**Hand-over note: caged selfie quadcopter**

The customer is a brand that sells gadgets through its own web shop, mostly to people who have never flown anything. They want a flat, caged quadcopter for selfies. It is launched from the palm or the floor and flown from a phone over 2.4 GHz Wi-Fi. The user sets the camera's angle by hand before take-off. They expect to sell 40,000 a year.

What they need:

- Packed for travel, it fits a bag sleeve of 250 x 250 x 40 mm.
- It weighs 250 g ready to fly.
- It hovers for 9 minutes on 49 W. The removable 7.4 V battery charges outside the craft.
- It takes 12 MP stills and 1080p video with a 120° view, and stills of faces at dusk.
- The camera can be set from 15° up to straight down, and keeps its angle in flight.
- It can take off from a flat floor at any camera angle.
- It notices obstacles on all four sides, and holds its place indoors without satellites.
- It may touch a wall at 2 m/s on any side, and the rotors must not reach the wall.
- Owners use their own micro-USB B cables (plug shell 6.85 x 1.8 mm) and microSD cards (11 mm wide, 1 mm thick).
- It flies in dry air up to 30 °C.
- The user can cut the power by hand even if the software hangs.

Every unit travels by parcel. In its carton it must survive a 1 m drop, and the battery must pass UN 38.3. Broken rotors will cause most returns, so the returns desk wants to change one with a single screwdriver and no soldering.

The maker is a consumer-electronics firm with machining, press work, plastics and rubber moulding, die casting, laser cutting, finishing and board assembly. It has regular suppliers of motors, cells, optics, springs, cable and fasteners.

The designer's answer:

**What the brief means in forces**

My mass estimate closes at 274 g, not 250 g, so I size on 274 g. The weight is 2.69 N, or 0.67 N a rotor in hover. A wall touch at 2 m/s carries ½ x 0.274 x 2² = 0.55 J.

**Design decisions**

1. **One cage round four rotors.** The propellers are 98 mm across with centres 109 mm apart, which leaves 11 mm between tips. Four separate ring guards would also fit in 250 mm, but need about 1,350 mm of rim at each level. One rounded square needs about 810 mm, so it wins on mass. The blades reach 103.5 mm from the middle and the rims 110 mm, so a flat wall stays 6.5 mm away from them at rest. The cage's 0.4 mm of play and its give in a blow come off that.

2. **The battery stands in the middle, turned 45°.** The pack is 44 mm square and its bay 47.9 mm. Set square to the cage, the bay's corner would lie about 44 mm from a rotor axis, inside the 49 mm blade. Turned, its flat faces each rotor and clears the blade by 4 mm. The heaviest item, about 67 g, is then central.

3. **Direct drive.**
   - I estimate 7 mN m at 11,400 rpm in hover, which is 8.4 W at each shaft.
   - A 1306 outrunner of 3,100 rpm/V gives 3.1 mN m/A. It is rated at 8 mN m and peaks at 12 within the drivers' 4.1 A limit.
   - Hover speed needs 11,400 / 3,100 = 3.7 V of back-EMF, so a 7.4 V pack leaves room to climb. At 15,000 rpm thrust is (15,000 / 11,400)² = 1.7 times the weight.
   - A geared brushed motor could match the torque, but it adds a gear mesh that every knock loads.
   - Each shaft runs in two 2 x 5 x 2.5 mm ball bearings, and a clip takes the thrust.
   - Two propellers are mirrored so that the yaw torques cancel. Clockwise rotors have left-hand studs, so drag tightens every propeller.

4. **Lower frame, cage and top frame.**
   - The lower frame, in PA6-GF30, carries bay, arms, motor cups and sensor housings. At full thrust an arm's root sees 1.16 N x 53 mm = 61 N mm. Its open U-section has a modulus of about 17 mm³, so the stress is about 4 MPa.
   - The cage is a second PA6-GF30 moulding. It drops over the frame with 0.4 mm of play at the pods' ends and round the corner tongues, because two large mouldings shrink unequally.
   - The top frame is 0.8 mm aluminium 7075-T6. For equal stiffness in its plane, glass-filled nylon at about 6 GPa would need 71 / 6 x 0.8 = 9.5 mm.

5. **The camera clicks into angles.** A plain friction hinge can creep under rotor vibration, so the head has five notches: 15° up, level, and 30, 60 and 90° down. A polycarbonate finger presses into them with an estimated 0.7 N, and about 6 mN m breaks it away. The 4 g head, with its centre of mass within 10 mm of the axis, asks for at most 0.4 mN m. The trunnions are hollow, so the leads leave along the axis and only twist. Flash LEDs sit on both sides of the lens.

6. **Folding feet for the floor.** At 60° down the lens ring hangs 4.6 mm below the belly, its lowest notch. Fixed feet long enough to clear that would break the 40 mm packed height. Four PA6 feet swing down and lift the belly 11.5 mm. They open 10° past upright, so weight keeps them open, and an O-ring in each eye brakes them.

7. **Metal above, plastic over the antenna.** The top frame would screen 2.4 GHz, so it is cut away at the rear, where a PC-ABS cap carries the antenna. Four infrared boards look out through eight windows. An optical-flow and distance module looks down from the rear pod to hold position.

8. **Heat leaves out of sight.** The motor drivers' sinks stand over a belly grille, and their air leaves under the arms. The video processor's sink stands over slots in the rear pod. I estimate rises of 31 K and 38 K in hover.

9. **A pack that should neither rattle nor fall out.** Two 1,200 mAh cells hold 8.9 Wh. Barbs on two sprung grips catch 0.44 mm under ledges. At an estimated 12 N/mm, a pinch of 5.5 N frees them. A foam pad lifts the pack against the ledges. Guide play of 0.08 mm can leave one side only 0.36 mm of catch, so its hold in a drop must be proved at the worst tolerances. Three contacts a pole carry 21 A against a 17.1 A peak. The pack has its own fuse and protection, in a V0 case.

10. **Leads and the power cut.** Three motor wires lie in each hollow arm, and the signal leads in the cross ribs, held by pegs and combs. Each plugs into a board. The power key, held for 3 s, opens the main switch without the processor.

**Making, at 40,000 a year**

- Lower frame, cage: injection moulded PA6-GF30. Draft is mostly 0.6°, and tall faces where the lower frame's mould halves shut on each other lean 3°. The cage needs four slides.
- Belly cover, camera cover, rear cap, hatches, camera shells: moulded PC-ABS.
- Windows, flash covers, button, detent finger: moulded PC.
- Propellers: moulded PA6-GF30, gated on the axis, with heat-set inserts.
- Feet: moulded PA6, eyes drilled.
- Battery case and lid: moulded PC-ABS V0, welded by ultrasound.
- Top frame and lid plate: stamped aluminium, painted.
- Pads: die-cut foam. Boards: FR4.
- Bought: motors, cells, camera and flow modules, antenna, video processor, sinks, power switch, connectors, inserts, O-rings, sleeves, grommets, pins, screws.

**Assembly**

1. Pin the feet into the lower frame. Drop each motor's plug through its cup and fit three screws.
2. With the frame on its back, fit the barometer pad, battery plug, flight board, video board and side infrared boards.
3. Roll the camera head into its cover under the finger, and screw that cover on.
4. Press in and plug the leads, then screw on the belly cover.
5. Turn it upright. Fit the end infrared boards, hatches, battery pad and radio board.
6. Lower the cage with its windows, then add button, rear cap and propellers.
7. Fit the top frame with 13 screws, and click in the battery.

For service, the top frame comes off and a propeller unscrews while the motor's bell is held.

**Check against the brief**

- Packed size: met, 220 x 224 x 35.6 mm over bumpers and screw heads, with camera level and feet folded.
- 250 g: missed, about 274 g estimated. Cage and frames must shed 24 g plus the weight of the finger bars, and still survive the drop. Otherwise the customer must say whether a heavier craft will do, which hovers on more than 49 W.
- 9 minutes on 49 W: to be tested. It uses 7.4 of 8.9 Wh at 274 g without finger bars, which add to that, so the test must be flown with them on.
- 7.4 V removable battery: met, with two 3.7 V cells in series. Charging outside the craft isn't shown: a charger that fits the pack's eight contacts must be specified.
- Stills, video and view: met by the ratings of the bought parts, a 12 MP, 120° camera module and a 1080p60 processor. Dusk stills are to be tested. The flash works only in short bursts, so it doesn't light video.
- Camera range: met, 15° up to 90° down. Holding in flight: to be tested.
- Floor take-off: met, with 6.9 mm under the lens at the worst notch.
- Palm launch: missed until finger bars guard the rotors.
- Wi-Fi flight: to be tested, with the aluminium top frame in place.
- Obstacle sensing and position hold: to be tested.
- Wall touch: to be tested. If the craft meets a wall level and head-on, the lens ring leads the rim by 1.2 mm with the camera level, and by 2.4 mm at 30° down. Two bumpers on the cage beside the camera therefore stand 4 mm out from the rim, to take the blow first. Less the lens ring's 2.4 mm and the cage's 0.4 mm of play, that leaves 1.2 mm for what the cage gives in the blow. Stopping 0.55 J in that takes 0.55 / 0.0012 = 460 N on average, so the give there and at the rims must be worked out. If the front gives more, the bumpers must grow.
- Cable and card: the openings, 8 x 3 mm and 12.6 x 2.2 mm, pass both. Whether every cable's plug seats fully is to be tested, since the USB socket's mouth lies 1.4 mm behind the wall's outer face.
- 30 °C: to be tested. The estimates give 61 °C at the drivers and 68 °C at the processor. On the ground there is no rotor wash, so there the video board must switch off at 70 °C, by a cut-off still to be designed.
- Power cut: to be tested.
- Carton drop and UN 38.3: to be tested, once the carton and its cushioning are designed.
- Rotor change: to be tested. One cross-head screwdriver takes out the 13 screws, but the propeller must then come loose by hand against the locking patch on its stud. For a damaged motor, the belly cover's 15 screws and the motor's other three come out too, and its leads unplug. Hex sockets would need a second tool there, so the motor screws are countersunk M2 x 5 with the frame screws' cross recess.

One hazard and one trade-off remain. Keeping fingers from the blades is missed: the cage's side openings are 25 mm high, so it holds off walls and flat hands but not a finger. Bars must close them, and the openings over and under the rotors, until a test finger can't reach a blade; their pitch has to be worked out, and they cost mass and thrust. The video board's layout must also follow the pin-out of the processor that we finally buy.

Not yet in the model below:

- Finger bars, the weight, the charger, the carton and the video board's heat cut-off: each holds up its release.

design.py (build123d, millimetres) builds the pieces and their assembly, and ends with product, the parts list, where each made piece names the folder of its shop programs. Its other words: bodies: what moves as one, the first standing still; joins: how the copies of a body hold; joints: a tree, each at 0 in the pose drawn; holds_by: the pair that keeps a setting, or hand, or load; lifted: off the floor for this move; stops: copies that meet at the end of a range; cables: drawn only; order: each copy with the way it comes from, and how far; show: about six seconds of the product at work; bends: pressed aside as the other moves; yearly: how many are made in a year; spec: the ratings, loads, sizes and flows of such a product; drives: what moves each axis; balances: it walks, flies, swims or balances. Part 1 of 3:

FILE: design.py
"""Caged selfie quadcopter: four direct-drive rotors in a flat cage, with a camera that is tilted by hand."""
import functools
import math

from build123d import *


# ---- All mouldings
DRAFT = 0.6
SHUT = 3  # the lean of a face on which cavity and core shut
WALL = 1.1
INSIDE_R, TIGHT_R = 0.5, 0.3  # in the corners between walls and floors, and where another piece lies close by
PLAY = 0.15  # a side, where a board or module slides into a moulding
SCREW_D, SCREW_L, HEAD_D, HEAD_H = 1.7, 6, 3.5, 0.6  # thread-forming, two diameters deep or more
SUNK_L, SUNK_HEAD_D = 5, 3.1  # the same thread with a countersunk head
PILOT_D, CLOSE_D, CLEAR_D, BOSS_D = 1.45, 2, 2.2, 4.4
PCB = 1.0

# ---- Cage and top frame
HALF, HEIGHT, CORNER_R = 110, 35, 35
SHEET = 0.8
EDGE_BREAK = 0.2  # brushed off the top frame's cut edges on both faces
TOP = HEIGHT - SHEET  # the face that the top frame lies on
SEAT = 33  # the cage's lugs rest on the lower frame here
RIM_W, RIM_H, RIM_Z, RIM_BULGE = 3.4, 4.2, 0.7, 1
FACE = 108.9  # outside of the walls and side posts
RECESS_END, NEST = 107.6, 0.4  # the walls' inner faces; play a side between cage and lower frame, for unequal shrinkage
POD_END = RECESS_END - NEST  # the front pod and the sensor boxes end here
REAR_RECESS = RECESS_END + 0.3  # the rear wall passes over the sockets' mouths
WALL_HALF, SIDE_POST_HALF, CORNER_POST_HALF, CORNER_POST_R = 25, 7.5, 6.3, 139.3
NOTCH_HALF, NOTCH_TOP = 13, 16.2
BUMPER_X, BUMPER_Z, BUMPER_END = (20.4, 24.8), (7, 24), HALF + 4  # beside the camera, ahead of its lens ring; the front pod's side walls back them
CORNER_SCREW, EDGE_SCREW, BAY_SCREW, REAR_SCREW = 95.4, 103.8, 36, (29, 104)
BOSS_Z = 28.5  # underside of the short screw bosses
BORDER, SPOKE, HUB_HALF, CORNER_PAD, SIDE_PAD = 104, 2.6, 5, 89, 100
CAP_TIP, CAP_SHOULDER, CAP_UNDER = (4, 80.5), (WALL_HALF, 101.5), HEIGHT - 1.2
VENTS, VENT_W, VENT_L = [(6, -84.5), (13, -92)], 4.2, 6.3

# ---- Lower frame
BASE = 1  # the belly cover's thickness, and the frame's parting face
MOTOR = 54.5
MOTOR_R = MOTOR * math.sqrt(2)
BAY_HALF, BAY_INNER, BAY_LOWER = 23.95, 22.45, 22.75
BAY_FACET, FACET_LEAN, LUG_ROOT = 32.2, 1.7, 31.3  # the flat under each corner's lug, and where the lug's chamfers meet: both follow the core's lean
DECK_Z, SPRUE_HOLE = 10.6, 5  # the bay's floor
WELL_HALF, WELL_Z = 6, DECK_Z - 0.7  # seat of the pad that lifts the battery against its barbs
GUIDE_AT, GUIDE_PLAY, GUIDE_TOP = 19.6, 0.08, 32  # eight narrow ribs without draft guide the battery
GRIP_HALF, GRIP_NOTCH_Z = 7.5, 19
LEDGE_Z, LEDGE_X, LEDGE_Y = 30.5, 23.3, (9.1, 11.6)  # grooves for the battery's barbs
ARM = [(22.5, 7.8, 3.9, 6.6), (68.5, 5.3, 2.5, 5.3)]  # radius, half width at the foot and at the ridge, ridge height
ARM_ROOM, ARM_R = [(20, 6.6, 3.35, 5.6), (70, 4, 1.95, 4.2)], 0.8  # the radius lies inside the ridge and round the root
RIB_FLARE, RIB_HALF, RIB_TOP, RIB_ROOM, RIB_SLOPE = [(26, 6.5), (40, 6.5), (55, 4.5)], 4.5, 3.3, 2.4, 20
STRUT_W, STRUT_Z = 2.3, (0.2, 4)
CUP_D, CUP_BORE, CUP_TOP, MOTOR_Z, MOTOR_PCD = 21, 18.4, 4.4, 2.8, 12
TONGUE_HALF, TONGUE_TOP = 4, 1.6  # the cover's tongue under each motor
PLUG_WAY_HALF = 3.1  # the motor's plug drops through the cup's floor above that tongue
POD_TIP, POD_SHOULDER = (4.5, 79), (WALL_HALF, 99.5)
POD_ROOM = [(4, 80.1, 1), (23.3, 99.4, 1)]  # corners with their radii
FRONT_POD_TOP, TOWER_HALF, TOWER_BACK = 24, 11.3, 97.3
SHELF_Z = 18.9  # the front and rear infrared boards stand on it
BOX_BACK, BOX_HALF, BOX_TOP = 96.2, 6.5, 25.2
HATCH_X, HATCH_Z = 97.6, 4.5  # the foot of the joint between each sensor box and its hatch
HATCH_LIP, HATCH_LIP_END = (3.8, 5), 99.2
ROOF_SLOT = (99.3, 100.5)
JAMB_HALF, JAMB_T = 3.9, 1  # two jambs narrow each box's open end toward the top
EAR_AT, EAR_HALF, EAR_BOSS_Z = (101, 8), 2.6, 5.2  # the belly cover is screwed on beside each sensor box
FRONT_POST, FRONT_POST_Z, REAR_POST, POST_D = (20, -103.8), 17, (19.5, 103), 5.8
VIDEO_SCREW = (6.8, 87.3)  # they hold the video board before the cover is on
NOSE_SCREW, COVER_JOINT = (0, -83.2), -85.9  # the belly cover ends here, and the camera cover begins
RADIO_POST = (15.5, 96.8)

# ---- Ways of the leads
MOTOR_WIRE, WIRE_Z, WIRE_GRIPS = 1.2, 2.8, [(28, 5.6), (55, 4.9)]  # diameter, height in the arm; radius and root of the pegs that pinch them
# Each cross rib and side of it: the widths of its leads, from the middle outward
RIB_LEADS = {(0, 1): [1.2], (90, 1): [1], (90, -1): [1.35], (180, 1): [1.2], (270, 1): [1, 0.8], (270, -1): [1.2, 0.8]}
WIDE_LANE, NARROW_LANE, PINCH = 3, 0.5, 0.1  # where the lanes begin, beside the grommet post and further out; what a comb's slot is too narrow by
COMBS = [(40.8, WIDE_LANE, 5.6), (58, NARROW_LANE, 3.6), (74, NARROW_LANE, 3.6)]  # radius, lane, half width

# ---- Cooling
# Flight board, 2.8 W in hover: the wake under the arms draws about 0.3 l/s in at the belly's grille, past the drivers' sinks and out through the arms; 0.1 W/K, 31 K of rise.
# Rear pod, 2.9 W: the rotors' inflow draws about 0.1 l/s in under the processor's sink and out under the top frame; the processor rises 38 K.
SLOT_W, GRILLE, GRILLE_R, ARM_SLOT, POD_SLOTS = 1.6, 16, (7, 19), (32, 52, 3), (10, 3, 8)  # ARM_SLOT: from, to, off the middle; POD_SLOTS: count, pitch, length
CAP_VENTS = [(62, 72.5), (75, 85.5)]  # from and to, along the rear pod's slanted walls
DRIVER_SINK, DRIVER_SINK_R, VIDEO_SINK, GAP_PAD = (6, 6, 3), 8.8, (24, 10, 9), 0.5

# ---- Folding feet
HOUSING = [(114.2, 1.1), (119.4, 6.3), (136.6, 6.3)]
HOUSING_Z = (0.5, 5.2)
KEY_HALF, KEY_END, KEY_TOP = 3.5, 138.7, 2.6  # the tongue that keys each corner into the cage
PIVOT_R, PIVOT_Z, PIN_D, PIN_L = 133.6, 2.5, 1.5, 12
FOOT_L, FOOT_W, FOOT_T, FOOT_SWING = 14.5, 8, 3.2, 100
LIP, LIP_EDGE, SCOOP = 2.4, 1.4, 115.7  # the toe's lip, below the pivot; the scoop for a nail begins here
EYE_D, RING_CORD, RING_SLOT = 1.8, 1, 0.85  # the eye runs free; an O-ring in it brakes the foot with about 6 N mm

# ---- Motor (1306 outrunner) and propeller
CAN_D, CAN_Z, SHOULDER_Z, BELL_TOP, SHAFT_D = 17.6, 3.2, 11.2, 13.6, 2
MOTOR_BASE_H, TUBE_D, STATOR_D, STACK_Z, TEETH, MAGNETS = 2.4, 6.4, 13, (4.4, 10.4), 9, 12
BEARING_D, BEARING_H, BEARING_Z = 5, 2.5, (1, 8.1)  # MR52ZZ
STUD_D, STUD_L, STUD_RELIEF, INSERT_D, INSERT_L = 3, 5, 0.6, 4, 4  # the propeller screws onto an M3 stud
HUB_D, HUB_H, HUB_PARTING = 13.2, 7.5, 2.8
# Blade: radius, trailing and leading edge across, their heights, thickness. The propeller is 98 across, and each root flares into the hub.
BLADE = [(4.6, -1.6, 4, 1.1, 4.8, 2.9), (7, -1.5, 4.8, 1.1, 5, 2), (9.5, -1.9, 5.8, 1.1, 5.1, 1.6), (15, -3, 7.6, 1.2, 5.2, 1.35), (24, -3.8, 8.6, 1.5, 5.2, 1.2),
         (34, -4.2, 8.4, 1.9, 4.9, 1.15), (43, -4.2, 7.4, 2.2, 4.5, 1.1), (48.7, -4, 5.8, 2.4, 4.1, 1.05)]
BLADE_EDGE, CAMBER = 0.7, 0.045
# Rotor: name, direction of its arm, angle of its first blade, hand. Two are mirrored, or the yaw torques wouldn't cancel
ROTORS = [("front right", -45, 45, 1), ("rear right", 45, 14, -1), ("rear left", 135, 42, 1), ("front left", 225, 17, -1)]

# ---- Camera head
TILT_Y, TILT_Z = -101, 6.8
HEAD_HALF, HEAD_R, HEAD_FACE, PANEL, RING_D, RING_FRONT, LENS_D = 11.7, 6.3, 7.6, 8.4, 11.5, 10.2, 7
HEAD_WALL, CHEEK_T, CHEEK_BACK = 1.15, 1.5, -93
TRUNNION_D, TRUNNION_BORE, TRUNNION_END, SLEEVE_L = 5, 2.8, 14.7, 5
TILTS, DETENT_AT, DETENT_DEPTH = (-15, 0, 30, 60, 90), 37.5, 0.35  # degrees down; the finger's place above the rear
STOP_X, STOP_R, STOP_HALF = (4.5, 10.5), 8.6, 0.8
FINGER_W, FINGER_T, FINGER_L, FINGER_PRELOAD, FINGER_FOOT, FINGER_TOP = 6, 1, 11.9, 0.4, (-91, -87.2), 2.3
FINGER_TIP_W, FINGER_TAPER_Z, FINGER_ROOT_R = 2.4, (-3, 4), 0.8  # the arm narrows toward its nose, and is rounded into its foot
FLASH_X, FLASH_W, FLASH_H, FLASH_Y, BEZEL_W, BEZEL_H = 7.7, 3, 7, -5.4, 0.65, 0.3
FLASH_BOARD, FLASH_HOLE = (5.4, 10, 0.8), (1.35, -3.5)
MODULE_HALF, MODULE_Y = 4.25, (-3, 2.4)

# ---- Sensor windows, ports and button
WINDOW, WINDOW_LEDGE, WINDOW_T, WINDOW_PITCH, FRONT_WINDOW_Z = 8.8, 0.8, 0.8, 9.6, 24.7
WINDOW_STEP = 0.4  # on its back, inside the ledge
REAR_WINDOW_PITCH, REAR_WINDOW_Z = 11.8, 22.6
IR_BOARD, IR_BACK = (19, 10), 100.7
SHIELD_D, SHIELD_BORE, SHIELD_L = 5.5, 3.5, 6.5  # drawn free: the window squeezes it by 0.5
END_BOARD_Z = SHELF_Z + IR_BOARD[1] / 2
SIDE_WINDOW_Z = BOX_TOP - WALL - IR_BOARD[0] / 2
USB_X, CARD_X = 8.5, -6
BUTTON_Y, BUTTON_D, BUTTON_TRAVEL = 92.5, 12.4, 0.25
BUTTON_FLANGE_Z = CAP_UNDER - 0.4  # free under the cap, so that no sum of tolerances holds the switch down

# ---- Battery
PACK_HALF, PACK_R, PACK_WALL, LID_Z, PLATE, PLATE_T = 22, 1.5, 1.2, 33.6, 39, 0.4
PACK_INNER_R = 0.8
LATCH_HALF, LATCH_ROOT, LATCH_SLOT, BARB, BARB_Z, BARB_Y = 11.3, 13.5, 1.1, 0.85, LEDGE_Z, 9.4
LATCH_T = 1.85  # at the root: 12 N/mm, so that a pinch of 5.5 N frees the pack
SKIRT_X, SKIRT_Y = (18.2, 19.7), (-19.2, 15)  # the lid's walls between the latch slots and the cells
WELD_RIDGE = 0.3  # the lid's energy directors, before they melt
CELL_W, CELL_Y, CELL_T = 36, (-20.3, 15.7), 9.4  # pouch cell 943636
TAB_X, TAB_W, TAB_T, TAB_SLOT = 14.5, 4, 0.2, (5, 1)
PACK_Z = DECK_Z + 0.3  # it is pushed down this far further for the barbs to click
CELL_Z = PACK_Z + WALL
PACK_BOARD, PACK_BOARD_Y = (40.4, 21), 16.4
TAB_SLOTS = [(x, (k + 0.5) * CELL_T - PACK_BOARD[1] / 2) for x in (TAB_X, -TAB_X) for k in (0, 1)]
CONTACTS, CONTACT_PITCH, CONTACT_Y = 8, 2, 18.8
CONTACT_XS = [(k - (CONTACTS - 1) / 2) * CONTACT_PITCH for k in range(CONTACTS)]
KEY_PINS, KEY_PIN_D, KEY_PIN_H = [(10.7, CONTACT_Y), (-10.7, CONTACT_Y)], 2, 6  # taller than the blades, they stop a reversed battery
PLUG_HALF, PLUG_Z, PLUG_SCREW, PLUG_EAR_Z = (8.7, 1.4), 5.6, (10.9, 19.6), 4.4  # the blade plug is screwed to the deck
CELL_PAD, BARO_PAD, PACK_PAD = (34, 32, 4), (7, 7, 4), (11.5, 11.5, 1.5)  # the cell pad leaves 1.9, a tenth of the stack, for swelling

# ---- Boards
FLIGHT_HALF, FLIGHT_Z, MOUNT, SPIGOT_D, GROMMET_WAIST, GROMMET_D = 21.6, 4.6, 17.3, 3.4, 4.5, 6
FLIGHT_NOTCH = (13.3, 17.1)  # the board floats clear of the battery plug and its screws
BARO_AT = (-12, -11)
LEAD_HOLES = [(s * 15.2, y) for s in (-1, 1) for y in (13, 11, 9, 7.3)[::-s]]  # where each battery contact's lead is soldered in
VIDEO_Z, VIDEO_OUTLINE = 13.6, [(3.9, 80.8), (15.8, 92.7), (15.8, 99.6), (22.8, 99.6), (22.8, 107.4)]  # air rises through its two notches
RADIO_Z, RADIO_OUTLINE = 28.3, [(5, 82.2), (18.8, 96), (18.8, 99.6)]
SWITCH_H = 2.5
BUTTON_Z = RADIO_Z + PCB + SWITCH_H
SOC_AT, SOC_W, SOC_T = (0, 100.5), 10, 1.2
CARD_Y, USB_Y, ANTENNA_Y, ANTENNA_AT = 98.7, 104.2, 104.7, (9.3, 96.2)
FLOW_Y, FLOW, FLOW_LENS_X, FLOW_RANGE_X = 90.5, (16, 7.5, 4.5), -4.3, 3.8
# Wire-to-board sockets, mated from above: ways, pitch
SOCKETS = {"Motor": (3, 1.8), "Sensor": (4, 1.2), "Link": (5, 1.2), "Flash": (2, 1.2), "Camera": (14, 0.4)}
# Board, reference: kind, x, y, the way that its lead leaves, side of the board
PLUGS = {
    ("flight", "J2"): ("Motor", 0, -14, -90, -1), ("flight", "J3"): ("Motor", 14, 0, 0, -1),
    ("flight", "J4"): ("Motor", 0, 14, 90, -1), ("flight", "J5"): ("Motor", -14, 0, 180, -1),
    ("flight", "J6"): ("Sensor", 8, -8, -45, -1), ("flight", "J7"): ("Sensor", -8, 8, 135, -1),
    ("flight", "J8"): ("Sensor", -8, -8, 225, -1), ("flight", "J9"): ("Flash", 0, 0, 225, -1),
    ("flight", "J10"): ("Link", 8, 8, 45, -1),
    ("video", "J1"): ("Link", 0, 84.8, 90, -1), ("video", "J2"): ("Camera", -10.1, 94, -90, -1),
    ("video", "J3"): ("Sensor", 10, 94, -90, -1), ("video", "J4"): ("Link", 0, 84.8, 90, 1),
    ("video", "J5"): ("Sensor", 8, 94.6, 180, 1),
    ("radio", "J1"): ("Link", -7.7, 96, -90, -1),
    ("infrared", "J1"): ("Sensor", 4.5, 0, 180, -1),
}


def tan(degrees):
    return math.tan(math.radians(degrees))


def polar(r, degrees):
    return r * math.cos(math.radians(degrees)), r * math.sin(math.radians(degrees))


def turned(points, degrees):
    c, s = polar(1, degrees)
    return [(x * c - y * s, x * s + y * c) for x, y in points]


def about_x(half):
    """An outline that is symmetric about the x axis, from its upper half."""
    return [(x, -y) for x, y in half] + [p for p in half[::-1] if p[1]]


def about_y(half):
    """An outline that is symmetric about the y axis, from its right half."""
    return list(half) + [(-p[0], *p[1:]) for p in half[::-1] if p[0]]


def rect(x0, x1, y0, y1):
    return [(x0, y0), (x1, y0), (x1, y1), (x0, y1)]


def square(half):
    return rect(-half, half, -half, half)


def pair(spot):
    return [spot, (-spot[0], spot[1])]


def cross(r, start=0):
    return [polar(r, start + 90 * k) for k in range(4)]


def outline(points, radius=0):
    """A face from corners (x, y) or (x, y, corner radius), facing +z."""
    if sum(a[0] * b[1] - a[1] * b[0] for a, b in zip(points, points[1:] + points[:1])) < 0:
        points = points[::-1]
    face = Face(Wire.make_polygon([p[:2] for p in points]))
    for p in points:
        if r := p[2] if len(p) > 2 else radius:
            face = face.fillet_2d(r, [face.vertices().sort_by_distance((*p[:2], 0))[0]])
    return face


def prism(points, root, tip, taper=DRAFT, radius=0, mode=Mode.ADD, on=Plane.XY):
    """Extrudes an outline from the level root to the level tip, narrowing by its draft."""
    face = outline(points, radius)
    face = on.offset(root) * (face if tip > root else -face)
    extrude(face, amount=abs(tip - root), taper=taper, mode=mode)


def hollow(points, root, tip, taper=DRAFT, radius=0, mode=Mode.ADD, floor_r=INSIDE_R):
    """A prism that is rounded at its tip: cut from a moulding, it leaves that radius between the walls and the floor."""
    with BuildPart() as room:
        prism(points, root, tip, taper, radius)
        fillet(room.edges().group_by(Axis.Z)[-1 if tip > root else 0], floor_r)
    add(room.part, mode=mode)


def shut_off(points, top):
    """Core steel that rises from z = 0 to this outline at top, and leans by SHUT all round."""
    foot = Face(outline(points).outer_wire().offset_2d(top * tan(SHUT), Kind.INTERSECTION))
    extrude(foot if foot.normal_at().Z > 0 else -foot, amount=top, taper=SHUT)


def boss(spots, d, root, tip, taper=DRAFT, mode=Mode.ADD):
    """Round bosses, d across at the tip and wider at the root."""
    h = abs(tip - root)
    radii = (d / 2 + h * tan(taper), d / 2)[:: 1 if tip > root else -1]
    with Locations(*[(x, y, (root + tip) / 2) for x, y in spots]):
        Cone(*radii, h, mode=mode) if taper else Cylinder(d / 2, h, mode=mode)


def holes(spots, d, z0, z1, taper=0):
    boss(spots, d, z0, z1, taper, Mode.SUBTRACT)


def countersinks(spots):
    """For M2 countersunk screws from below."""
    holes(spots, 2.2, 0, MOTOR_Z + 1)
    holes(spots, 2.2, 0, 1.15, 45)


def lug(x0, x, y=0, half=BOSS_D / 2):
    """Outline of a lug that reaches from x0 to a round end about (x, y)."""
    end, r = x + math.copysign(half, x - x0), half - 0.1
    return [(x0, y - half), (end, y - half, r), (end, y + half, r), (x0, y + half)]


def spun(points, degrees):
    return [(*q, *p[2:]) for p, q in zip(points, turned([p[:2] for p in points], degrees))]


def flipped(points, sx=1, sy=1):
    return [(p[0] * sx, p[1] * sy, *p[2:]) for p in points]


ALONG_X = Plane.YZ  # sketch (y, z), levels are x
TO_FRONT = Plane.XZ  # sketch (x, z), levels are -y
SHELF_UNDER = SHELF_Z - WALL
REAR_END = REAR_RECESS - NEST
HATCH_TOP_X = HATCH_X + (BOX_TOP - HATCH_Z) * tan(SHUT)  # the joint leans, as the mould shuts on it
MOUNTS = cross(MOUNT * math.sqrt(2))
EARS = pair(EAR_AT) + pair((EAR_AT[0], -EAR_AT[1]))
LUG_SCREWS = [(0, -EDGE_SCREW), *pair((EDGE_SCREW, 0)), *pair(REAR_SCREW)]
TOP_SCREWS = [*cross(BAY_SCREW), *LUG_SCREWS, *square(CORNER_SCREW)]
PIVOTS = [Rot(0, 0, arm) * Pos(PIVOT_R, 0, PIVOT_Z) for name, arm, blade, hand in ROTORS]
PLUG_SCREWS = turned(pair(PLUG_SCREW), 45)
MOTOR_SCREWS = [(MOTOR_R + x, y) for x, y in cross(MOTOR_PCD / 2, 180)]  # a 1306 motor's four M2 holes


# ================================================================ Top frame
def top_frame_edge():
    edge, r = HALF - RIM_BULGE, CORNER_R - RIM_BULGE
    return about_y([(edge, -edge, r), (edge, edge, r), (WALL_HALF, edge, 0.5), (*CAP_SHOULDER, 1), (*CAP_TIP, 1)])


def top_frame_windows():
    """The openings between the spokes, as corners with their radii."""
    s = SPOKE / math.sqrt(2)  # a diagonal spoke's half width, measured along x
    near, far, line, rib = MOTOR - HUB_HALF, MOTOR + HUB_HALF, 2 * MOTOR, SPOKE / 2
    swap = lambda points: [(p[1], p[0], *p[2:]) for p in points]
    border = lambda offset, total: ((total - offset) / 2, (total + offset) / 2, 1)  # where a pod's border meets a spoke
    outer = [(far, line + s - far, 1.5), (far, far - s, 1.5), (CORNER_PAD + s, CORNER_PAD, 1.5), (101.3, CORNER_PAD, 1.5), (BORDER, 82.5, 25)]
    inner = [(BAY_SCREW + 7, rib, 1), (BAY_SCREW + 5, 2 * rib, 1), (33.8, 2 * rib, 0.8), (39.7, 39.7 - s, 1.5), (near + s, near, 1.5), (line - s - near, near, 1.5)]
    outer_side = outer + [(BORDER, 11, 2.5), (line + s - 11, 11, 2.5)]
    inner_side = inner + [(SIDE_PAD, line - s - SIDE_PAD, 1.5), (SIDE_PAD, rib, 1.2)]
    rear = [swap(outer) + [(32.5, BORDER, 2), border(71.5, line + s)], swap(inner) + [border(71.5, line - s), (rib, rib + 71.5, 1.5)]]
    front = [swap(outer) + [(WALL_HALF, BORDER, 2), (WALL_HALF, WALL_HALF + 73, 1.5), border(73, line + s)], swap(inner) + [border(73.5, line - s), (rib, rib + 73.5, 1.5)]]
    vents = [[(x, y, 0.5), (x + VENT_W, y - VENT_W, 0.5), (x + VENT_W, y - VENT_W - VENT_L, 0.5), (x, y - VENT_L, 0.5)] for x, y in VENTS]
    right = [outer_side, inner_side, *rear, *(flipped(w, sy=-1) for w in (outer_side, inner_side, *front)), *vents]
    star = [p for k in range(4) for p in spun([(31, -1.4, 0.8), (32.4, 0, 0.8), (31, 1.4, 0.8), (36.8, 36.8, 0.8)], 90 * k)]
    return [star, *right, *(flipped(w, sx=-1) for w in right)]


def make_top_frame():
    with BuildPart() as frame:
        with BuildSketch():
            add(outline(top_frame_edge()))
            add([outline(window) for window in top_frame_windows()], mode=Mode.SUBTRACT)
        extrude(amount=SHEET)
        chamfer(frame.edges().filter_by(Plane.XY), EDGE_BREAK)
        holes(TOP_SCREWS, CLEAR_D, 0, SHEET)
    return frame.part


# ================================================================ Cage
def window_places():
    """Each window's outer face: origin in its middle, z pointing out."""
    ends = [Plane((k * pitch / 2, s * FACE, z), (1, 0, 0), (0, s, 0)) for s, pitch, z in ((-1, WINDOW_PITCH, FRONT_WINDOW_Z), (1, REAR_WINDOW_PITCH, REAR_WINDOW_Z)) for k in (-1, 1)]
    sides = [Plane((s * FACE, 0, SIDE_WINDOW_Z + k * WINDOW_PITCH / 2), (0, 1, 0), (s, 0, 0)) for s in (1, -1) for k in (-1, 1)]
    return ends + sides


@functools.cache
def cage_room():
    """The inside of the cage, with the recesses that take the pods and sensor boxes."""
    inner, back = HALF - RIM_W, RECESS_END
    with BuildPart() as room:
        prism(square(inner), 0, TOP, radius=CORNER_R - RIM_W)
        prism(rect(-WALL_HALF - 0.5, WALL_HALF + 0.5, -back, 0), 0, SEAT)
        prism(rect(-WALL_HALF - 0.5, WALL_HALF + 0.5, 0, REAR_RECESS), 0, TOP)
        prism(rect(-back, back, -SIDE_POST_HALF - 0.5, SIDE_POST_HALF + 0.5), 0, SEAT)
        for way in (45, 135):
            prism(turned(rect(-KEY_END - NEST, KEY_END + NEST, -KEY_HALF - NEST, KEY_HALF + NEST), way), 0, KEY_TOP, 0)
        for x, y0, y1 in ((WALL_HALF + 0.5, -back, REAR_RECESS), (back, -SIDE_POST_HALF - 0.5, SIDE_POST_HALF + 0.5)):  # lead-ins
            prism(rect(-x - 0.6, x + 0.6, y0 - 0.6, y1 + 0.6), 0, 2, 20)
    return room.part


def make_cage():
    edge, inner = HALF - RIM_BULGE, HALF - RIM_W - 1
    with BuildPart() as cage:
        # The two rims: flat toward the outside, sloped for the slides toward each other
        path = outline(square(edge), CORNER_R - RIM_BULGE).outer_wire()
        for z, way in ((RIM_Z, 1), (TOP, -1)):
            with BuildSketch(Plane.XZ):
                with BuildLine():
                    Polyline((edge, z + way * RIM_H), (inner, z + way * (RIM_H + 0.2)), (inner, z), (edge, z))
                    ThreePointArc((edge, z), (HALF, z + way * RIM_H / 2), (edge, z + way * RIM_H))
                make_face()
            sweep(path=path)
        # Front and rear wall, side posts, corner posts
        for way, half in ((0, SIDE_POST_HALF), (90, WALL_HALF), (180, SIDE_POST_HALF), (270, WALL_HALF)):
            prism(turned(rect(inner, FACE, -half, half), way), RIM_Z + 1, TOP - 1, 0)
            prism(turned(rect(CORNER_POST_R - 3.5, CORNER_POST_R, -CORNER_POST_HALF, CORNER_POST_HALF), way + 45), RIM_Z + 1, TOP - 1, 0)
        for s in (1, -1):  # bumpers, cored from the front
            (x0, x1), (z0, z1) = BUMPER_X, BUMPER_Z
            prism(flipped(rect(x0, x1, z0, z1), s), FACE - 0.5, BUMPER_END, radius=1, on=TO_FRONT)
            prism(flipped(rect(x0 + WALL, x1 - WALL, z0 + WALL, z1 - WALL), s), BUMPER_END, FACE, radius=0.5, mode=Mode.SUBTRACT, on=TO_FRONT)
        add(cage_room(), mode=Mode.SUBTRACT)
        # Screw bosses and lugs under the top frame
        for way in (45, 135, 225, 315):
            prism(spun(lug(CORNER_POST_R - 1, CORNER_SCREW * math.sqrt(2)), way), TOP, BOSS_Z)
        for s in (1, -1):
            prism(lug(s * POD_END, s * EDGE_SCREW), TOP, SEAT, 0)
            prism(spun(lug(POD_END, REAR_SCREW[1], s * REAR_SCREW[0]), 90), TOP, SEAT, 0)
        # The front lug is the sensor tower's lid; its two ribs hold the infrared board down
        prism(rect(-TOWER_HALF, TOWER_HALF, -POD_END, -TOWER_BACK), TOP, SEAT, 0)
        for x in (-6, 6):
            prism(rect(x - 0.5, x + 0.5, -IR_BACK - 2, -IR_BACK + 1), SEAT, SHELF_Z + IR_BOARD[1] + 2 * PLAY)
        holes(square(CORNER_SCREW), PILOT_D, BOSS_Z, TOP)
        holes(LUG_SCREWS, CLEAR_D, SEAT, TOP)
        # Seat of the rear cap, camera notch, windows and ports
        prism(rect(-WALL_HALF, WALL_HALF, inner, HALF), CAP_UNDER, TOP, 0, mode=Mode.SUBTRACT)
        prism(rect(-NOTCH_HALF, NOTCH_HALF, -HALF - 1, -inner), 0, NOTCH_TOP, 0, mode=Mode.SUBTRACT)
        for place in window_places():
            prism(square(WINDOW / 2 + 0.1), 1.5, -WINDOW_T, 0, 0.85, Mode.SUBTRACT, place)
            prism(square(WINDOW / 2 - WINDOW_LEDGE), 0, -2, 0, 0.5, Mode.SUBTRACT, place)
        port = VIDEO_Z + PCB
        usb = [(USB_X + x, port + z) for x, z in about_y([(4, -0.3), (4, 1.7), (3, 2.7)])]  # micro-USB B plug, 6.85 x 1.8
        card = [(CARD_X + x, port + z) for x, z in about_y([(1.8, -0.9), (3.8, -0.2), (6.3, -0.2), (6.3, 2)])]  # microSD card, 11 x 1, and a notch for the nail
        for opening in (usb, card):
            prism(opening, -HALF, -inner, 0, 0.4, Mode.SUBTRACT, TO_FRONT)
    return cage.part


def make_sensor_window():
    with BuildPart() as window:
        prism(square(WINDOW / 2), 0, -WINDOW_T, 0, 0.8)
        prism(square(WINDOW / 2 - WINDOW_LEDGE - 0.1), -WINDOW_T, -WINDOW_T - WINDOW_STEP, 0, 0.4)
    return window.part


# ================================================================ Lower frame
def edges_within(part, x, y, z):
    """The edges that lie wholly within these bounds, or within their mirror images about the middle planes."""
    inside = lambda point: all(low <= abs(v) <= high for v, (low, high) in zip(point, (x, y, z)))
    return part.edges().filter_by(lambda edge: all(inside(edge @ t) for t in (0, 0.5, 1)))


def pod(corners, end, side):
    return flipped(about_y([*corners, (corners[-1][0], end)]), sy=side)


def rib_plan(start, end, inset=0):
    return about_x([(start, RIB_FLARE[0][1] - inset), *((r, w - inset) for r, w in RIB_FLARE[1:]), (end, RIB_HALF - inset)])


def arm_loft(rows, skirt=0, radius=0):
    """An arm along x, of trapezoid section; skirt carries its foot on down, and radius rounds its ridge."""
    sections = [about_y([(foot, BASE - skirt)] * bool(skirt) + [(foot, BASE), (ridge, top, radius)]) for r, foot, ridge, top in rows]
    loft([ALONG_X.offset(row[0]) * outline(s) for row, s in zip(rows, sections)], ruled=True)


def box_plan(inset=0, end=POD_END):
    return about_x([(BOX_BACK + inset, BOX_HALF - 1.5 - inset / 2), (BOX_BACK + 1.5 + inset / 2, BOX_HALF - inset), (end, BOX_HALF - inset)])


def hatch_openings():
    for s in (1, -1):
        prism(flipped(rect(BOX_BACK - 2, HATCH_TOP_X, -BOX_HALF - 2, BOX_HALF + 2), s), BOX_TOP, HATCH_Z, SHUT, mode=Mode.SUBTRACT)


def bay_lug(root=LUG_ROOT, half=BOSS_D / 2):
    """Outline of a lug on the bay's corner: its chamfers leave the walls at a right angle."""
    return [(root, 0), *lug(root + half, BAY_SCREW, half=half)]


@functools.cache
def frame_body():
    """The lower frame's outside: bay, arms, ribs, struts, motor cups, foot housings, pods and sensor boxes."""
    with BuildPart() as arm:
        arm_loft(ARM)
        prism([(MOTOR_R - 12.5, 5), (MOTOR_R - 9.4, 5), (MOTOR_R - 9.4, 7), (MOTOR_R - 10.3, 7)], -1.5, 1.5, 0, on=Plane.XZ)  # guard over the motor's wires
        boss([(MOTOR_R, 0)], CUP_D, BASE, CUP_TOP)
        boss([(MOTOR_R, 0)], CUP_D, BASE, 0, 20)
        for plan, (low, high), taper in ((rect(MOTOR_R, HOUSING[0][0] + 2, -STRUT_W / 2, STRUT_W / 2), STRUT_Z, 3), (about_x(HOUSING), HOUSING_Z, 1)):
            prism(plan, BASE, high, taper)
            prism(plan, BASE, low, 0)
        prism(rect(HOUSING[2][0] - 1, KEY_END, -KEY_HALF, KEY_HALF), BASE, KEY_TOP, 0)
    with BuildPart() as struts:  # from a cup to the sensor box and to the pod
        to_box, to_pod = (MOTOR - BOX_HALF + 1) * math.sqrt(2), MOTOR - 0.5
        prism(turned(rect(MOTOR_R - STRUT_W / 2, MOTOR_R + STRUT_W / 2, -to_box, to_pod), 45), BASE, STRUT_Z[1], 3)
        prism(turned(rect(MOTOR_R - STRUT_W / 2, MOTOR_R + STRUT_W / 2, -to_box + 8, to_pod - 2.5), 45), BASE, STRUT_Z[0], 0)
        boss([EAR_AT], BOSS_D - 0.6, BASE, EAR_BOSS_Z)
        mirror(about=Plane.XZ)
        mirror(about=Plane.YZ)
    with BuildPart() as body:
        prism(turned(square(BAY_HALF), 45), BASE, TOP, radius=1.5)
        for way in (0, 90, 180, 270):
            prism(spun(bay_lug(), way), BOSS_Z, TOP)
            prism(turned(rib_plan(RIB_FLARE[0][0], 2 + (POD_TIP[1] if way % 180 else BOX_BACK)), way), BASE, RIB_TOP, RIB_SLOPE)
        prism(pod([POD_TIP, POD_SHOULDER], POD_END, -1), BASE, FRONT_POD_TOP)
        prism(pod([POD_TIP, POD_SHOULDER], REAR_END, 1), BASE, SEAT)
        lean = (FRONT_POD_TOP - BASE) * tan(DRAFT)
        prism(rect(-TOWER_HALF, TOWER_HALF, -POD_END + lean, -TOWER_BACK), FRONT_POD_TOP, SEAT)
        for s in (1, -1):
            prism(flipped(box_plan(), s), BASE, BOX_TOP)
            prism(lug(s * (WALL_HALF - 1), s * REAR_SCREW[0], REAR_SCREW[1]), BOSS_Z, SEAT)
        boss(pair((EDGE_SCREW, 0)), BOSS_D, BOX_TOP, SEAT)
        hatch_openings()
        with PolarLocations(0, 4, start_angle=45):
            add(arm.part)
        add(struts.part)
        # Radii at the roots of the arms and of the sensor tower
        fillet([edge for edge in edges_within(body, (10, 24), (10, 24), (0, DECK_Z)) if edge.center().Z > RIB_TOP], ARM_R)
        fillet(edges_within(body, (0, NOTCH_HALF), (TOWER_BACK - 0.1, POD_END), (FRONT_POD_TOP - 0.1, FRONT_POD_TOP + 0.1)), INSIDE_R)
    return body.part


@functools.cache
def foot_pocket():
    """The folded foot lies in it, with a scoop ahead of its toe; its sloped end wall is the open foot's stop."""
    past = FOOT_SWING - 90
    end = lambda z: PIVOT_R + 0.02 + FOOT_T / 2 / polar(1, past)[0] + (PIVOT_Z - z) * tan(past)
    roof, half = HOUSING_Z[1] - 1, FOOT_W / 2 + 0.25
    with BuildPart() as pocket:
        hollow(about_x([(SCOOP, 1), (SCOOP + half - 1, half), (KEY_END, half)]), 0, roof, radius=INSIDE_R, floor_r=TIGHT_R)
        prism([(end(0), 0), (KEY_END + 1, 0), (KEY_END + 1, roof), (end(roof), roof)], -FOOT_W, FOOT_W, 0, mode=Mode.SUBTRACT, on=Plane.XZ)
    return pocket.part


def core_passages():
    """The ways by which the core reaches under the bay's lugs, the rear pod's lugs and the battery's ledges."""
    half = BOSS_D / 2 + 0.05
    with BuildPart() as bay:
        for way in (0, 90, 180, 270):
            shut_off(spun(bay_lug(LUG_ROOT - 0.1, half), way), BOSS_Z)
        prism(square(BAY_FACET), BOSS_Z, 0, FACET_LEAN, mode=Mode.SUBTRACT)
    with BuildPart() as rear:  # up to the shelf, the core also wraps the ends of the pod's walls
        for s in (1, -1):
            shut_off(lug(s * (WALL_HALF - 1), s * REAR_SCREW[0], REAR_SCREW[1], half), BOSS_Z)
        shut_off(rect(-WALL_HALF - 1, WALL_HALF + 1, REAR_SCREW[1], REAR_END + 3), SHELF_Z)
        prism(rect(0.4 - WALL_HALF, WALL_HALF - 0.4, POD_TIP[1], REAR_END - 0.2), BOSS_Z, 0, mode=Mode.SUBTRACT)
    with BuildPart() as ledges:
        for sx, sy in square(1):
            shut_off(turned(flipped(rect(LEDGE_X - 1.4, LEDGE_X, *LEDGE_Y), sx, sy), 45), LEDGE_Z)
        prism(turned(square(LEDGE_X), 45), 0, LEDGE_Z, mode=Mode.INTERSECT)
        fillet([edge for edge in ledges.edges() if edge.length > LEDGE_Z / 2], TIGHT_R)
    return [bay.part, rear.part, ledges.part]


def front_room():
    """The front pod's inside, round the foot of the sensor tower; it flares at its open end."""
    roof, half = FRONT_POD_TOP - WALL, POD_ROOM[-1][0]
    with BuildPart() as room:
        prism(pod(POD_ROOM, POD_END + 0.2, -1), 0, roof)
        shut_off(pod([(half - 2, POD_END - 5), (half + 0.6, POD_END + 1.5)], POD_END + 3, -1), roof)
        prism(rect(-TOWER_HALF - 0.25, TOWER_HALF + 0.25, -HALF - 3, 0.25 - TOWER_BACK), roof, SHELF_UNDER, SHUT, mode=Mode.SUBTRACT)
        fillet(room.edges().group_by(Axis.Z)[-1], INSIDE_R)
    return room.part


@functools.cache
def frame_rooms():
    """What is hollow from below, with the passages by which the mould reaches under bosses and ledges."""
    with BuildPart() as arm:
        arm_loft(ARM_ROOM, BASE, ARM_R)
        holes([(MOTOR_R, 0)], CUP_BORE, 0, HEIGHT)
        prism(lug(MOTOR_R - 12, MOTOR_SCREWS[0][0], half=TONGUE_HALF - 0.1), 0, TONGUE_TOP, 0)
        prism(lug(MOTOR_R - 12, MOTOR_SCREWS[0][0], half=PLUG_WAY_HALF), TONGUE_TOP, MOTOR_Z, 0)
        add(foot_pocket())
    with BuildPart() as rooms:
        add(front_room())
        hollow(pod(POD_ROOM, REAR_END + 2, 1), 0, SHELF_UNDER)
        for s in (1, -1):
            hollow(flipped(box_plan(WALL, POD_END - JAMB_T), s), 0, BOX_TOP - WALL, radius=0.8)
            shut_off(flipped(rect(POD_END - 3, POD_END + 2, -JAMB_HALF, JAMB_HALF), s), BOX_TOP - WALL)
        hatch_openings()
        hollow(turned(square(BAY_LOWER), 45), 0, DECK_Z - WALL, radius=4)
        prism(turned(square(WELL_HALF + WALL + 0.4), 45), DECK_Z - WALL, WELL_Z - WALL, 30, mode=Mode.SUBTRACT)
        for way in (0, 90, 180, 270):
            hollow(turned(rib_plan(22, 4 + (POD_TIP[1] if way % 180 else BOX_BACK), 1), way), BASE, RIB_ROOM, RIB_SLOPE)
        add(core_passages())
        with PolarLocations(0, 4, start_angle=45):
            add(arm.part)
    return rooms.part


@functools.cache
def frame_pockets():
    """What is hollow from above: battery bay, grip notches, plug slot, motor seats, sensor tower, rear pod, sight holes and notches over the feet."""
    past, roof = POD_END + 2, HOUSING_Z[1] - 1
    with BuildPart() as pockets:
        hollow(turned(square(BAY_INNER), 45), TOP, DECK_Z, radius=1.8)
        prism(turned(rect(-BAY_HALF - 1, BAY_HALF + 1, -GRIP_HALF - 0.4, GRIP_HALF + 0.4), 45), TOP, GRIP_NOTCH_Z)
        prism(turned(square(WELL_HALF), 45), DECK_Z, WELL_Z, 0, 1)
        x, y = (half + 0.1 for half in PLUG_HALF)
        prism(turned(rect(-x, x, CONTACT_Y - y, CONTACT_Y + y), 45), DECK_Z, DECK_Z - WALL, 0)
        boss(cross(MOTOR_R, 45), CUP_BORE, MOTOR_Z, MOTOR_Z + 5, 0)
        hollow(rect(-TOWER_HALF + WALL, TOWER_HALF - WALL, -past, -TOWER_BACK - WALL), SEAT, SHELF_Z, radius=0.8)
        prism(rect(-6, 1, -IR_BACK + 0.1, -TOWER_BACK - WALL - 0.2), SHELF_Z, SHELF_UNDER, 0)
        hollow(pod([(x, y + 0.4, r) for x, y, r in POD_ROOM], past, 1), SEAT, SHELF_Z)
        prism(pod([(x + 0.2, y, r) for x, y, r in POD_ROOM], past, 1), SEAT, SEAT - 0.6, 45)  # eases the air's way to the cap's vents
        for s in (1, -1):  # the slot in each sensor box's roof
            prism(flipped(rect(*ROOF_SLOT, -2, 2), s), BOX_TOP, BOX_TOP - 0.3, 0, 0.3)
        prism([(-4.8, 81.8), (4.8, 81.8), (4.8, 89.5), (11.5, 90.8), (11.5, 99.3), (3.5, 99.3), (3.5, 100.5), (-4.8, 100.5)], SHELF_Z, SHELF_UNDER, 0, 0.5)
        for way in (45, 135, 225, 315):
            prism(turned(about_x([(120.5, 0), (123, 2.5), (130, 2.5)]), way), HOUSING_Z[1], roof, 0)
            for s in (1, -1):
                prism(turned(flipped([(PIVOT_R - 3, 6.8), (PIVOT_R - 1.2, 5.1), (PIVOT_R + 1, 5.1), (PIVOT_R + 1, 6.8)], sy=s), way), HOUSING_Z[1], roof - 0.2, 0)
        boss(cross(PIVOT_R, 45), 2.8, roof, HOUSING_Z[1], 0)
    return pockets.part


def wire_grips():
    """Pegs in the arms and combs in the cross ribs, into which the leads are pressed"""
    gap = (3 * MOTOR_WIRE - PINCH) / 2 - 0.1
    with BuildPart() as grips:
        for way in (0, 90, 180, 270):
            for r, root in WIRE_GRIPS:
                for s in (1, -1):
                    prism(turned(flipped(rect(r - 0.9, r + 0.9, gap, gap + 1.2), sy=s), way + 45), root, WIRE_Z - 0.9, 2.5)
            for r, lane, half in COMBS:
                prism(turned(rect(r - 0.5, r + 0.5, -half, half), way), RIB_ROOM, BASE + 0.1, 0)
                for s in (1, -1):
                    if widths := RIB_LEADS.get((way, s)):
                        prism(turned(flipped(rect(r - 1, r + 1, lane + PINCH / 2, lane + sum(widths) - PINCH / 2), sy=s), way), RIB_ROOM, BASE, 0, mode=Mode.SUBTRACT)
    return grips.part


@functools.cache
def frame_fittings():
    """Bosses, ribs and cheeks inside the lower frame"""
    edge, roof = IR_BOARD[0] / 2, FRONT_POD_TOP - WALL
    with BuildPart() as right:
        prism(rect(NOTCH_HALF - 0.15, NOTCH_HALF + CHEEK_T + 0.15, -POD_END + 0.3, CHEEK_BACK), roof, TILT_Z)  # upper half of the camera's seat
        with Locations((0, TILT_Y, TILT_Z)):
            Cylinder(TRUNNION_D / 2 + 0.1, 2 * TRUNNION_END + 1, rotation=(0, 90, 0), mode=Mode.SUBTRACT)
        boss([FRONT_POST], BOSS_D, roof, FRONT_POST_Z)
        boss([REAR_POST], BOSS_D, SHELF_UNDER, VIDEO_Z + PCB)
        boss([VIDEO_SCREW], BOSS_D - 0.6, SHELF_UNDER, VIDEO_Z + PCB)
        boss([RADIO_POST], BOSS_D - 0.6, SHELF_Z, RADIO_Z)
        # Slots for the infrared boards
        y0, y1 = IR_BACK - PLAY, IR_BACK + PCB + PLAY
        fork = [(edge - 0.7, y0 - 1), (edge + 1.3, y0 - 1), (edge + 1.3, y1 + 1), (edge - 0.7, y1 + 1), (edge - 0.7, y1), (edge + PLAY, y1), (edge + PLAY, y0), (edge - 0.7, y0)]
        for s in (1, -1):
            prism(flipped(fork, sy=s), SHELF_Z, END_BOARD_Z)
            for x0, x1 in ((y0 - 1.1, y0), (y1, y1 + 1.1)):
                prism(flipped(rect(x0, x1, IR_BOARD[1] / 2 - 0.8, BOX_HALF - 0.6), sy=s), BOX_TOP - WALL, SIDE_WINDOW_Z - 4)
    with BuildPart() as fittings:
        add([right.part, right.part.mirror(Plane.YZ), wire_grips()])
        boss(PLUG_SCREWS, BOSS_D - 0.6, DECK_Z - WALL, PLUG_Z)
        boss([NOSE_SCREW], BOSS_D - 0.8, roof, BASE)
        prism(rect(-0.65, 0.65, NOSE_SCREW[1], -POD_ROOM[0][1] + 0.2), roof, 2 * RIB_TOP)
        face = PACK_HALF + GUIDE_PLAY
        guide = [(face, DECK_Z), (BAY_INNER + 0.3, DECK_Z), (BAY_INNER + 0.3, GUIDE_TOP + 2), (face, GUIDE_TOP)]
        for way in (45, 135, 225, 315):
            for y in (-GUIDE_AT, GUIDE_AT):
                prism(guide, y - 0.5, y + 0.5, 0, on=Plane.XZ.rotated((0, 0, way)))
        boss(MOUNTS, GROMMET_D - 1.2, DECK_Z - WALL, FLIGHT_Z + PCB + 1)
        boss(MOUNTS, SPIGOT_D, FLIGHT_Z + PCB + 1, FLIGHT_Z - 1, 0)
        boss(turned(KEY_PINS, 45), KEY_PIN_D, DECK_Z, DECK_Z + KEY_PIN_H - 0.4)
        boss(turned(KEY_PINS, 45), KEY_PIN_D - 0.8, DECK_Z + KEY_PIN_H - 0.4, DECK_Z + KEY_PIN_H, 45)
        boss([(0, -EDGE_SCREW)], BOSS_D - 0.6, SHELF_Z, SEAT)
        prism(rect(*STOP_X, TILT_Y - STOP_HALF - 1.6, TILT_Y - STOP_HALF + 0.03), SHELF_UNDER, TILT_Z + STOP_R - 1.2)  # stops the camera looking straight down
    return fittings.part


@functools.cache
def frame_bores():
    """The moulded holes, as solids: those from below, and those from above."""
    with BuildPart() as below:
        boss(MOUNTS, PILOT_D, FLIGHT_Z - 1, DECK_Z - WALL - 0.2, 0)
        boss(pair(FRONT_POST), PILOT_D, FRONT_POST_Z, FRONT_POST_Z + SCREW_L - 0.3, 0)
        boss(pair(REAR_POST) + pair(VIDEO_SCREW), PILOT_D, VIDEO_Z + PCB, SHELF_Z, 0)
        boss(PLUG_SCREWS, PILOT_D, PLUG_Z, PLUG_EAR_Z + SUNK_L + 0.5, 0)
        boss([NOSE_SCREW], PILOT_D, BASE, SUNK_L + 0.7, 0)
        boss(EARS, PILOT_D, BASE, EAR_BOSS_Z, 0)
        boss([p for way in (45, 135, 225, 315) for p in turned(MOTOR_SCREWS[1:], way)], 2.2, 0, MOTOR_Z, 0)
        boss([p for way in (45, 135, 225, 315) for p in turned(MOTOR_SCREWS[1:], way)], 2.2, 0, 1.15, 45)
    with BuildPart() as above:
        boss(cross(BAY_SCREW) + pair(REAR_SCREW), PILOT_D, BOSS_Z, TOP, 0)
        boss(LUG_SCREWS[:3], PILOT_D, SEAT - 7, SEAT, 0)
        boss(pair(RADIO_POST), PILOT_D, RADIO_Z - 7, RADIO_Z, 0)
    return below.part, above.part


@functools.cache
def frame_moulding():
    with BuildPart() as frame:
        add(frame_body())
        add(frame_rooms(), mode=Mode.SUBTRACT)
        add(frame_pockets(), mode=Mode.SUBTRACT)
        add(frame_fittings())
        roof = FRONT_POD_TOP - WALL  # radii at the roots of the camera's cheeks
        fillet(edges_within(frame, (NOTCH_HALF - 0.5, NOTCH_HALF + CHEEK_T + 0.5), (-CHEEK_BACK - 0.1, POD_END), (roof - 0.1, roof + 0.1)).filter_by(Axis.Y), INSIDE_R)
        add(frame_bores(), mode=Mode.SUBTRACT)
    return frame.part


def make_lower_frame():
    with BuildPart() as frame:
        add(frame_moulding())
        with Locations(*PIVOTS):  # drilled for the foot pins
            Cylinder(PIN_D / 2, PIN_L + 1, rotation=(90, 0, 0), mode=Mode.SUBTRACT)
        holes([(0, 0)], SPRUE_HOLE, WELL_Z - WALL, WELL_Z)  # the sprue is drilled out
    return frame.part


def make_sensor_hatch():
    """Closes a sensor box toward the rotors; its two lips locate it between the box's walls."""
    half, roof = BOX_HALF - 0.2, BOX_TOP - WALL
    with BuildPart() as hatch:
        prism(about_x([(BOX_BACK + 0.2, half - 1.3), (HATCH_X, half)]), HATCH_Z, BOX_TOP, 0)
        prism([(HATCH_X, HATCH_Z), (HATCH_TOP_X, BOX_TOP), (HATCH_X, BOX_TOP)], -half, half, 0, on=Plane.XZ)  # its rim follows the joint's lean
        prism(rect(HATCH_X, HATCH_TOP_X, -HATCH_LIP[0], HATCH_LIP[0]), HATCH_Z, roof, 0, mode=Mode.SUBTRACT)
        for s in (1, -1):
            prism(flipped(rect(HATCH_X, HATCH_LIP_END, *HATCH_LIP), sy=s), SIDE_WINDOW_Z, roof - INSIDE_R, 0)
            prism(flipped(rect(BOX_BACK, BOX_BACK + 0.6, 1.6, 2.7), sy=s), BOX_TOP - 3, BOX_TOP, 0, mode=Mode.SUBTRACT)
    return hatch.part

def foot_moulding():
    """Folded, it points to -x from its pivot."""
    half = FOOT_T / 2
    with BuildPart() as foot:
        with BuildSketch(Plane.XZ):
            Circle(half)
            toe = [(1.2 - FOOT_L, half - 0.4, 0.6), (-FOOT_L, -LIP_EDGE), (-FOOT_L, -LIP, 0.3), (1.5 - FOOT_L, -LIP, 0.3), (2 - FOOT_L, 0.3 - half)]
            add(outline([(0, half), (-5, half), *toe, (-5, -half), (0, -half)]))
        extrude(amount=FOOT_W / 2, both=True)
        prism(rect(-FOOT_L + 2.6, -4.5, -FOOT_W / 2 + 1.7, FOOT_W / 2 - 1.7), -half, half, 0, 0.6, Mode.SUBTRACT)
        prism(rect(-PIN_D / 2 - RING_CORD - 0.3, half, -RING_SLOT / 2, RING_SLOT / 2), -half, half, 0, mode=Mode.SUBTRACT)
    return foot.part


def make_foot():
    with BuildPart() as foot:
        add(foot_moulding())
        Cylinder(EYE_D / 2, FOOT_W, rotation=(90, 0, 0), mode=Mode.SUBTRACT)
    return foot.part


def make_friction_ring():
    with BuildPart() as ring:  # O-ring 1.5 x 1, drawn free: the foot's slot squeezes it
        Torus((PIN_D + RING_CORD) / 2, RING_CORD / 2)
    return ring.part


# ================================================================ Belly cover and camera cover
# Hollow posts that the screws sit in: places, height
BELLY_POSTS, CAMERA_POSTS = [(MOUNTS, FLIGHT_Z - 1), (pair(REAR_POST), VIDEO_Z)], [(pair(FRONT_POST), FRONT_POST_Z)]
SUNK_SCREWS = [*EARS, NOSE_SCREW]


def screw_posts(posts):
    for spots, top in posts:
        boss(spots, POST_D, BASE, top)
        holes(spots, HEAD_D + 0.4, 0, top - 1, DRAFT)
        holes(spots, CLEAR_D, top - 1, top)


def pocket_rim(x, y0, y1, gap):
    prism(rect(-x - gap - 1, x + gap + 1, y0 - gap - 1, y1 + gap + 1), BASE, BASE + 1.2, 0, 0.5)
    prism(rect(-x - gap, x + gap, y0 - gap, y1 + gap), BASE, BASE + 1.2, 0, mode=Mode.SUBTRACT)


def make_belly_cover():
    with BuildPart() as cover:
        with BuildSketch():
            add(outline(turned(square(BAY_HALF), 45), 1.5))
            for way in (0, 90, 180, 270):
                add(outline(turned(rib_plan(RIB_FLARE[0][0], 100), way)))
                add(outline(turned(about_x([row[:2] for row in ARM]), way + 45)))
            for s in (1, -1):
                add(outline(pod([POD_TIP, POD_SHOULDER], POD_END, s)))
                add(outline(flipped(box_plan(), s)))
            with Locations(*pair((EAR_AT[0], 0))):
                SlotCenterToCenter(2 * EAR_AT[1], 2 * EAR_HALF, rotation=90)
            with Locations(*cross(MOTOR_R, 45)):
                Circle(CUP_D / 2 + 0.5, mode=Mode.SUBTRACT)
            add(outline(rect(-HALF, HALF, -HALF, COVER_JOINT + 0.1)), mode=Mode.SUBTRACT)
            with Locations(*cross(BAY_SCREW)):
                Circle(1.6, mode=Mode.SUBTRACT)
            # Air comes in under the flight board and under the video processor's sink, and leaves under the arms
            with PolarLocations(sum(GRILLE_R) / 2, GRILLE, start_angle=180 / GRILLE):
                SlotOverall(GRILLE_R[1] - GRILLE_R[0], SLOT_W, mode=Mode.SUBTRACT)
            with Locations((0, SOC_AT[1] + 0.5)), GridLocations(POD_SLOTS[1], 0, POD_SLOTS[0], 1):
                SlotOverall(POD_SLOTS[2], SLOT_W, rotation=90, mode=Mode.SUBTRACT)
            with PolarLocations(sum(ARM_SLOT[:2]) / 2, 4, start_angle=45), GridLocations(0, 2 * ARM_SLOT[2], 1, 2):
                SlotOverall(ARM_SLOT[1] - ARM_SLOT[0], SLOT_W, mode=Mode.SUBTRACT)
            # Openings for the flow camera and the distance sensor
            with Locations((FLOW_LENS_X, FLOW_Y)):
                Circle(2.7, mode=Mode.SUBTRACT)
            with Locations((FLOW_RANGE_X, FLOW_Y)):
                RectangleRounded(6.4, 3.8, 0.8, mode=Mode.SUBTRACT)
        extrude(amount=BASE)
        for way in (45, 135, 225, 315):  # each tongue shuts the plug's way, and bears on the motor's base
            prism(spun(lug(MOTOR_R - 12, MOTOR_SCREWS[0][0], half=TONGUE_HALF - 0.25), way), 0, TONGUE_TOP, 0)
            boss(turned(MOTOR_SCREWS[:1], way), BOSS_D + 0.2, TONGUE_TOP, MOTOR_Z)
            countersinks(turned(MOTOR_SCREWS[:1], way))
        screw_posts(BELLY_POSTS)
        holes(SUNK_SCREWS, CLOSE_D, 0, BASE)
        holes(SUNK_SCREWS, CLOSE_D, 0, (SUNK_HEAD_D - CLOSE_D) / 2, 45)
        boss([(s * (IR_BACK + PCB / 2), y) for s in (1, -1) for y in (-2.4, 2.4)], 1.8, BASE, SIDE_WINDOW_Z - IR_BOARD[0] / 2 - 2 * PLAY)
        pocket_rim(FLOW[0] / 2, FLOW_Y - FLOW[1] / 2, FLOW_Y + FLOW[1] / 2, PLAY)
    return cover.part


def make_camera_cover():
    """It carries the camera into the frame while the ribs are still open for its leads."""
    notch_back = TILT_Y + HEAD_R + 0.7
    with BuildPart() as cover:
        with BuildSketch():
            add(outline(pod([POD_TIP, POD_SHOULDER], POD_END, -1)))
            add(outline(rect(-HALF, HALF, COVER_JOINT - 0.1, 0)), mode=Mode.SUBTRACT)
            add(outline(rect(-NOTCH_HALF, NOTCH_HALF, -HALF, notch_back)), mode=Mode.SUBTRACT)
        extrude(amount=BASE)
        screw_posts(CAMERA_POSTS)
        pocket_rim(FINGER_W / 2, *FINGER_FOOT, 0.1)
        # Lower halves of the camera's seats. Its stop at 15 degrees up runs from seat to seat, as the rib that carries the detent finger's pocket
        for s in (1, -1):
            prism(flipped(rect(NOTCH_HALF, NOTCH_HALF + CHEEK_T, -POD_END + 0.1, CHEEK_BACK), s), BASE, TILT_Z)
        with Locations((0, TILT_Y, TILT_Z)):
            Cylinder(TRUNNION_D / 2 + 0.1, 2 * TRUNNION_END + 1, rotation=(0, 90, 0), mode=Mode.SUBTRACT)
        stop = lambda y: TILT_Z + (y - TILT_Y) * tan(TILTS[0]) - STOP_HALF / polar(1, TILTS[0])[0]
        back = TILT_Y + STOP_R
        prism([(notch_back, BASE), (back, BASE), (back, stop(back)), (notch_back, stop(notch_back))], -NOTCH_HALF - 0.5, NOTCH_HALF + 0.5, 0, on=ALONG_X)
        prism(rect(-FINGER_W / 2 - 1.1, FINGER_W / 2 + 1.1, back, FINGER_FOOT[0] - 0.5), BASE, BASE + 1.2, 0)
        fillet(edges_within(cover, (0, NOTCH_HALF + CHEEK_T), (-back - 0.1, -back + 0.1), (BASE - 0.1, BASE + 0.1)).filter_by(Axis.X), TIGHT_R)
    return cover.part


# ================================================================ Rear cap and power button
def make_rear_cap():
    lean, end = (SEAT - BASE) * tan(DRAFT), POD_END - 0.4
    plate = [(CAP_TIP[0] - 0.05, CAP_TIP[1] + 0.15), (CAP_SHOULDER[0] - 0.15, CAP_SHOULDER[1] + 0.05)]
    with BuildPart() as cap:
        prism(pod([(POD_TIP[0] - 0.1, POD_TIP[1] + lean), (POD_SHOULDER[0] - lean, POD_SHOULDER[1] + 0.1)], end, 1), TOP, SEAT, 0)
        prism(pod([(3.5, 82), (23, 101.5)], end + 1, 1), SEAT, CAP_UNDER, 0, mode=Mode.SUBTRACT)
        for s in (1, -1):
            for start, stop in CAP_VENTS:  # gaps in the flange, under the top frame's border
                prism(flipped(turned(rect(start, stop, 50, 56), 45), s), SEAT, TOP, 0, mode=Mode.SUBTRACT)
        prism(pod(plate, HALF - RIM_BULGE, 1), CAP_UNDER, HEIGHT, 0, 0.9)
        for x in (-6, 6):  # they hold the infrared board down
            prism(rect(x - 0.65, x + 0.65, IR_BACK - 0.4, IR_BACK + PCB + 0.4), CAP_UNDER, SHELF_Z + IR_BOARD[1] + 2 * PLAY)
        holes([(0, BUTTON_Y)], BUTTON_D + 0.4, SEAT, HEIGHT)
        holes([(0, BUTTON_Y)], BUTTON_D + 0.4, CAP_UNDER, CAP_UNDER + 0.3, 45)
    return cap.part


def make_power_button():
    r, flange, top = BUTTON_D / 2, BUTTON_FLANGE_Z - BUTTON_Z, HEIGHT - BUTTON_Z
    skirt = [(2.8, top - 1.2), (2.85, -0.9), (3.1, -1.2), (4.15, -1.2), (4.2, top - 1.2)]  # it centres the button on the switch's body
    with BuildPart() as button:
        with BuildSketch(Plane.XZ):
            add(outline([(0, 0), (1.2, 0), (1.3, top - 1.2, 0.3), *skirt, (r - 1.1, top - 1.2, 0.3), (r - 1, flange - 1), (r + 1, flange - 1), (r + 1, flange), (r, flange), (r, top, 0.4), (0, top)]))
        revolve(axis=Axis.Z)
    return button.part
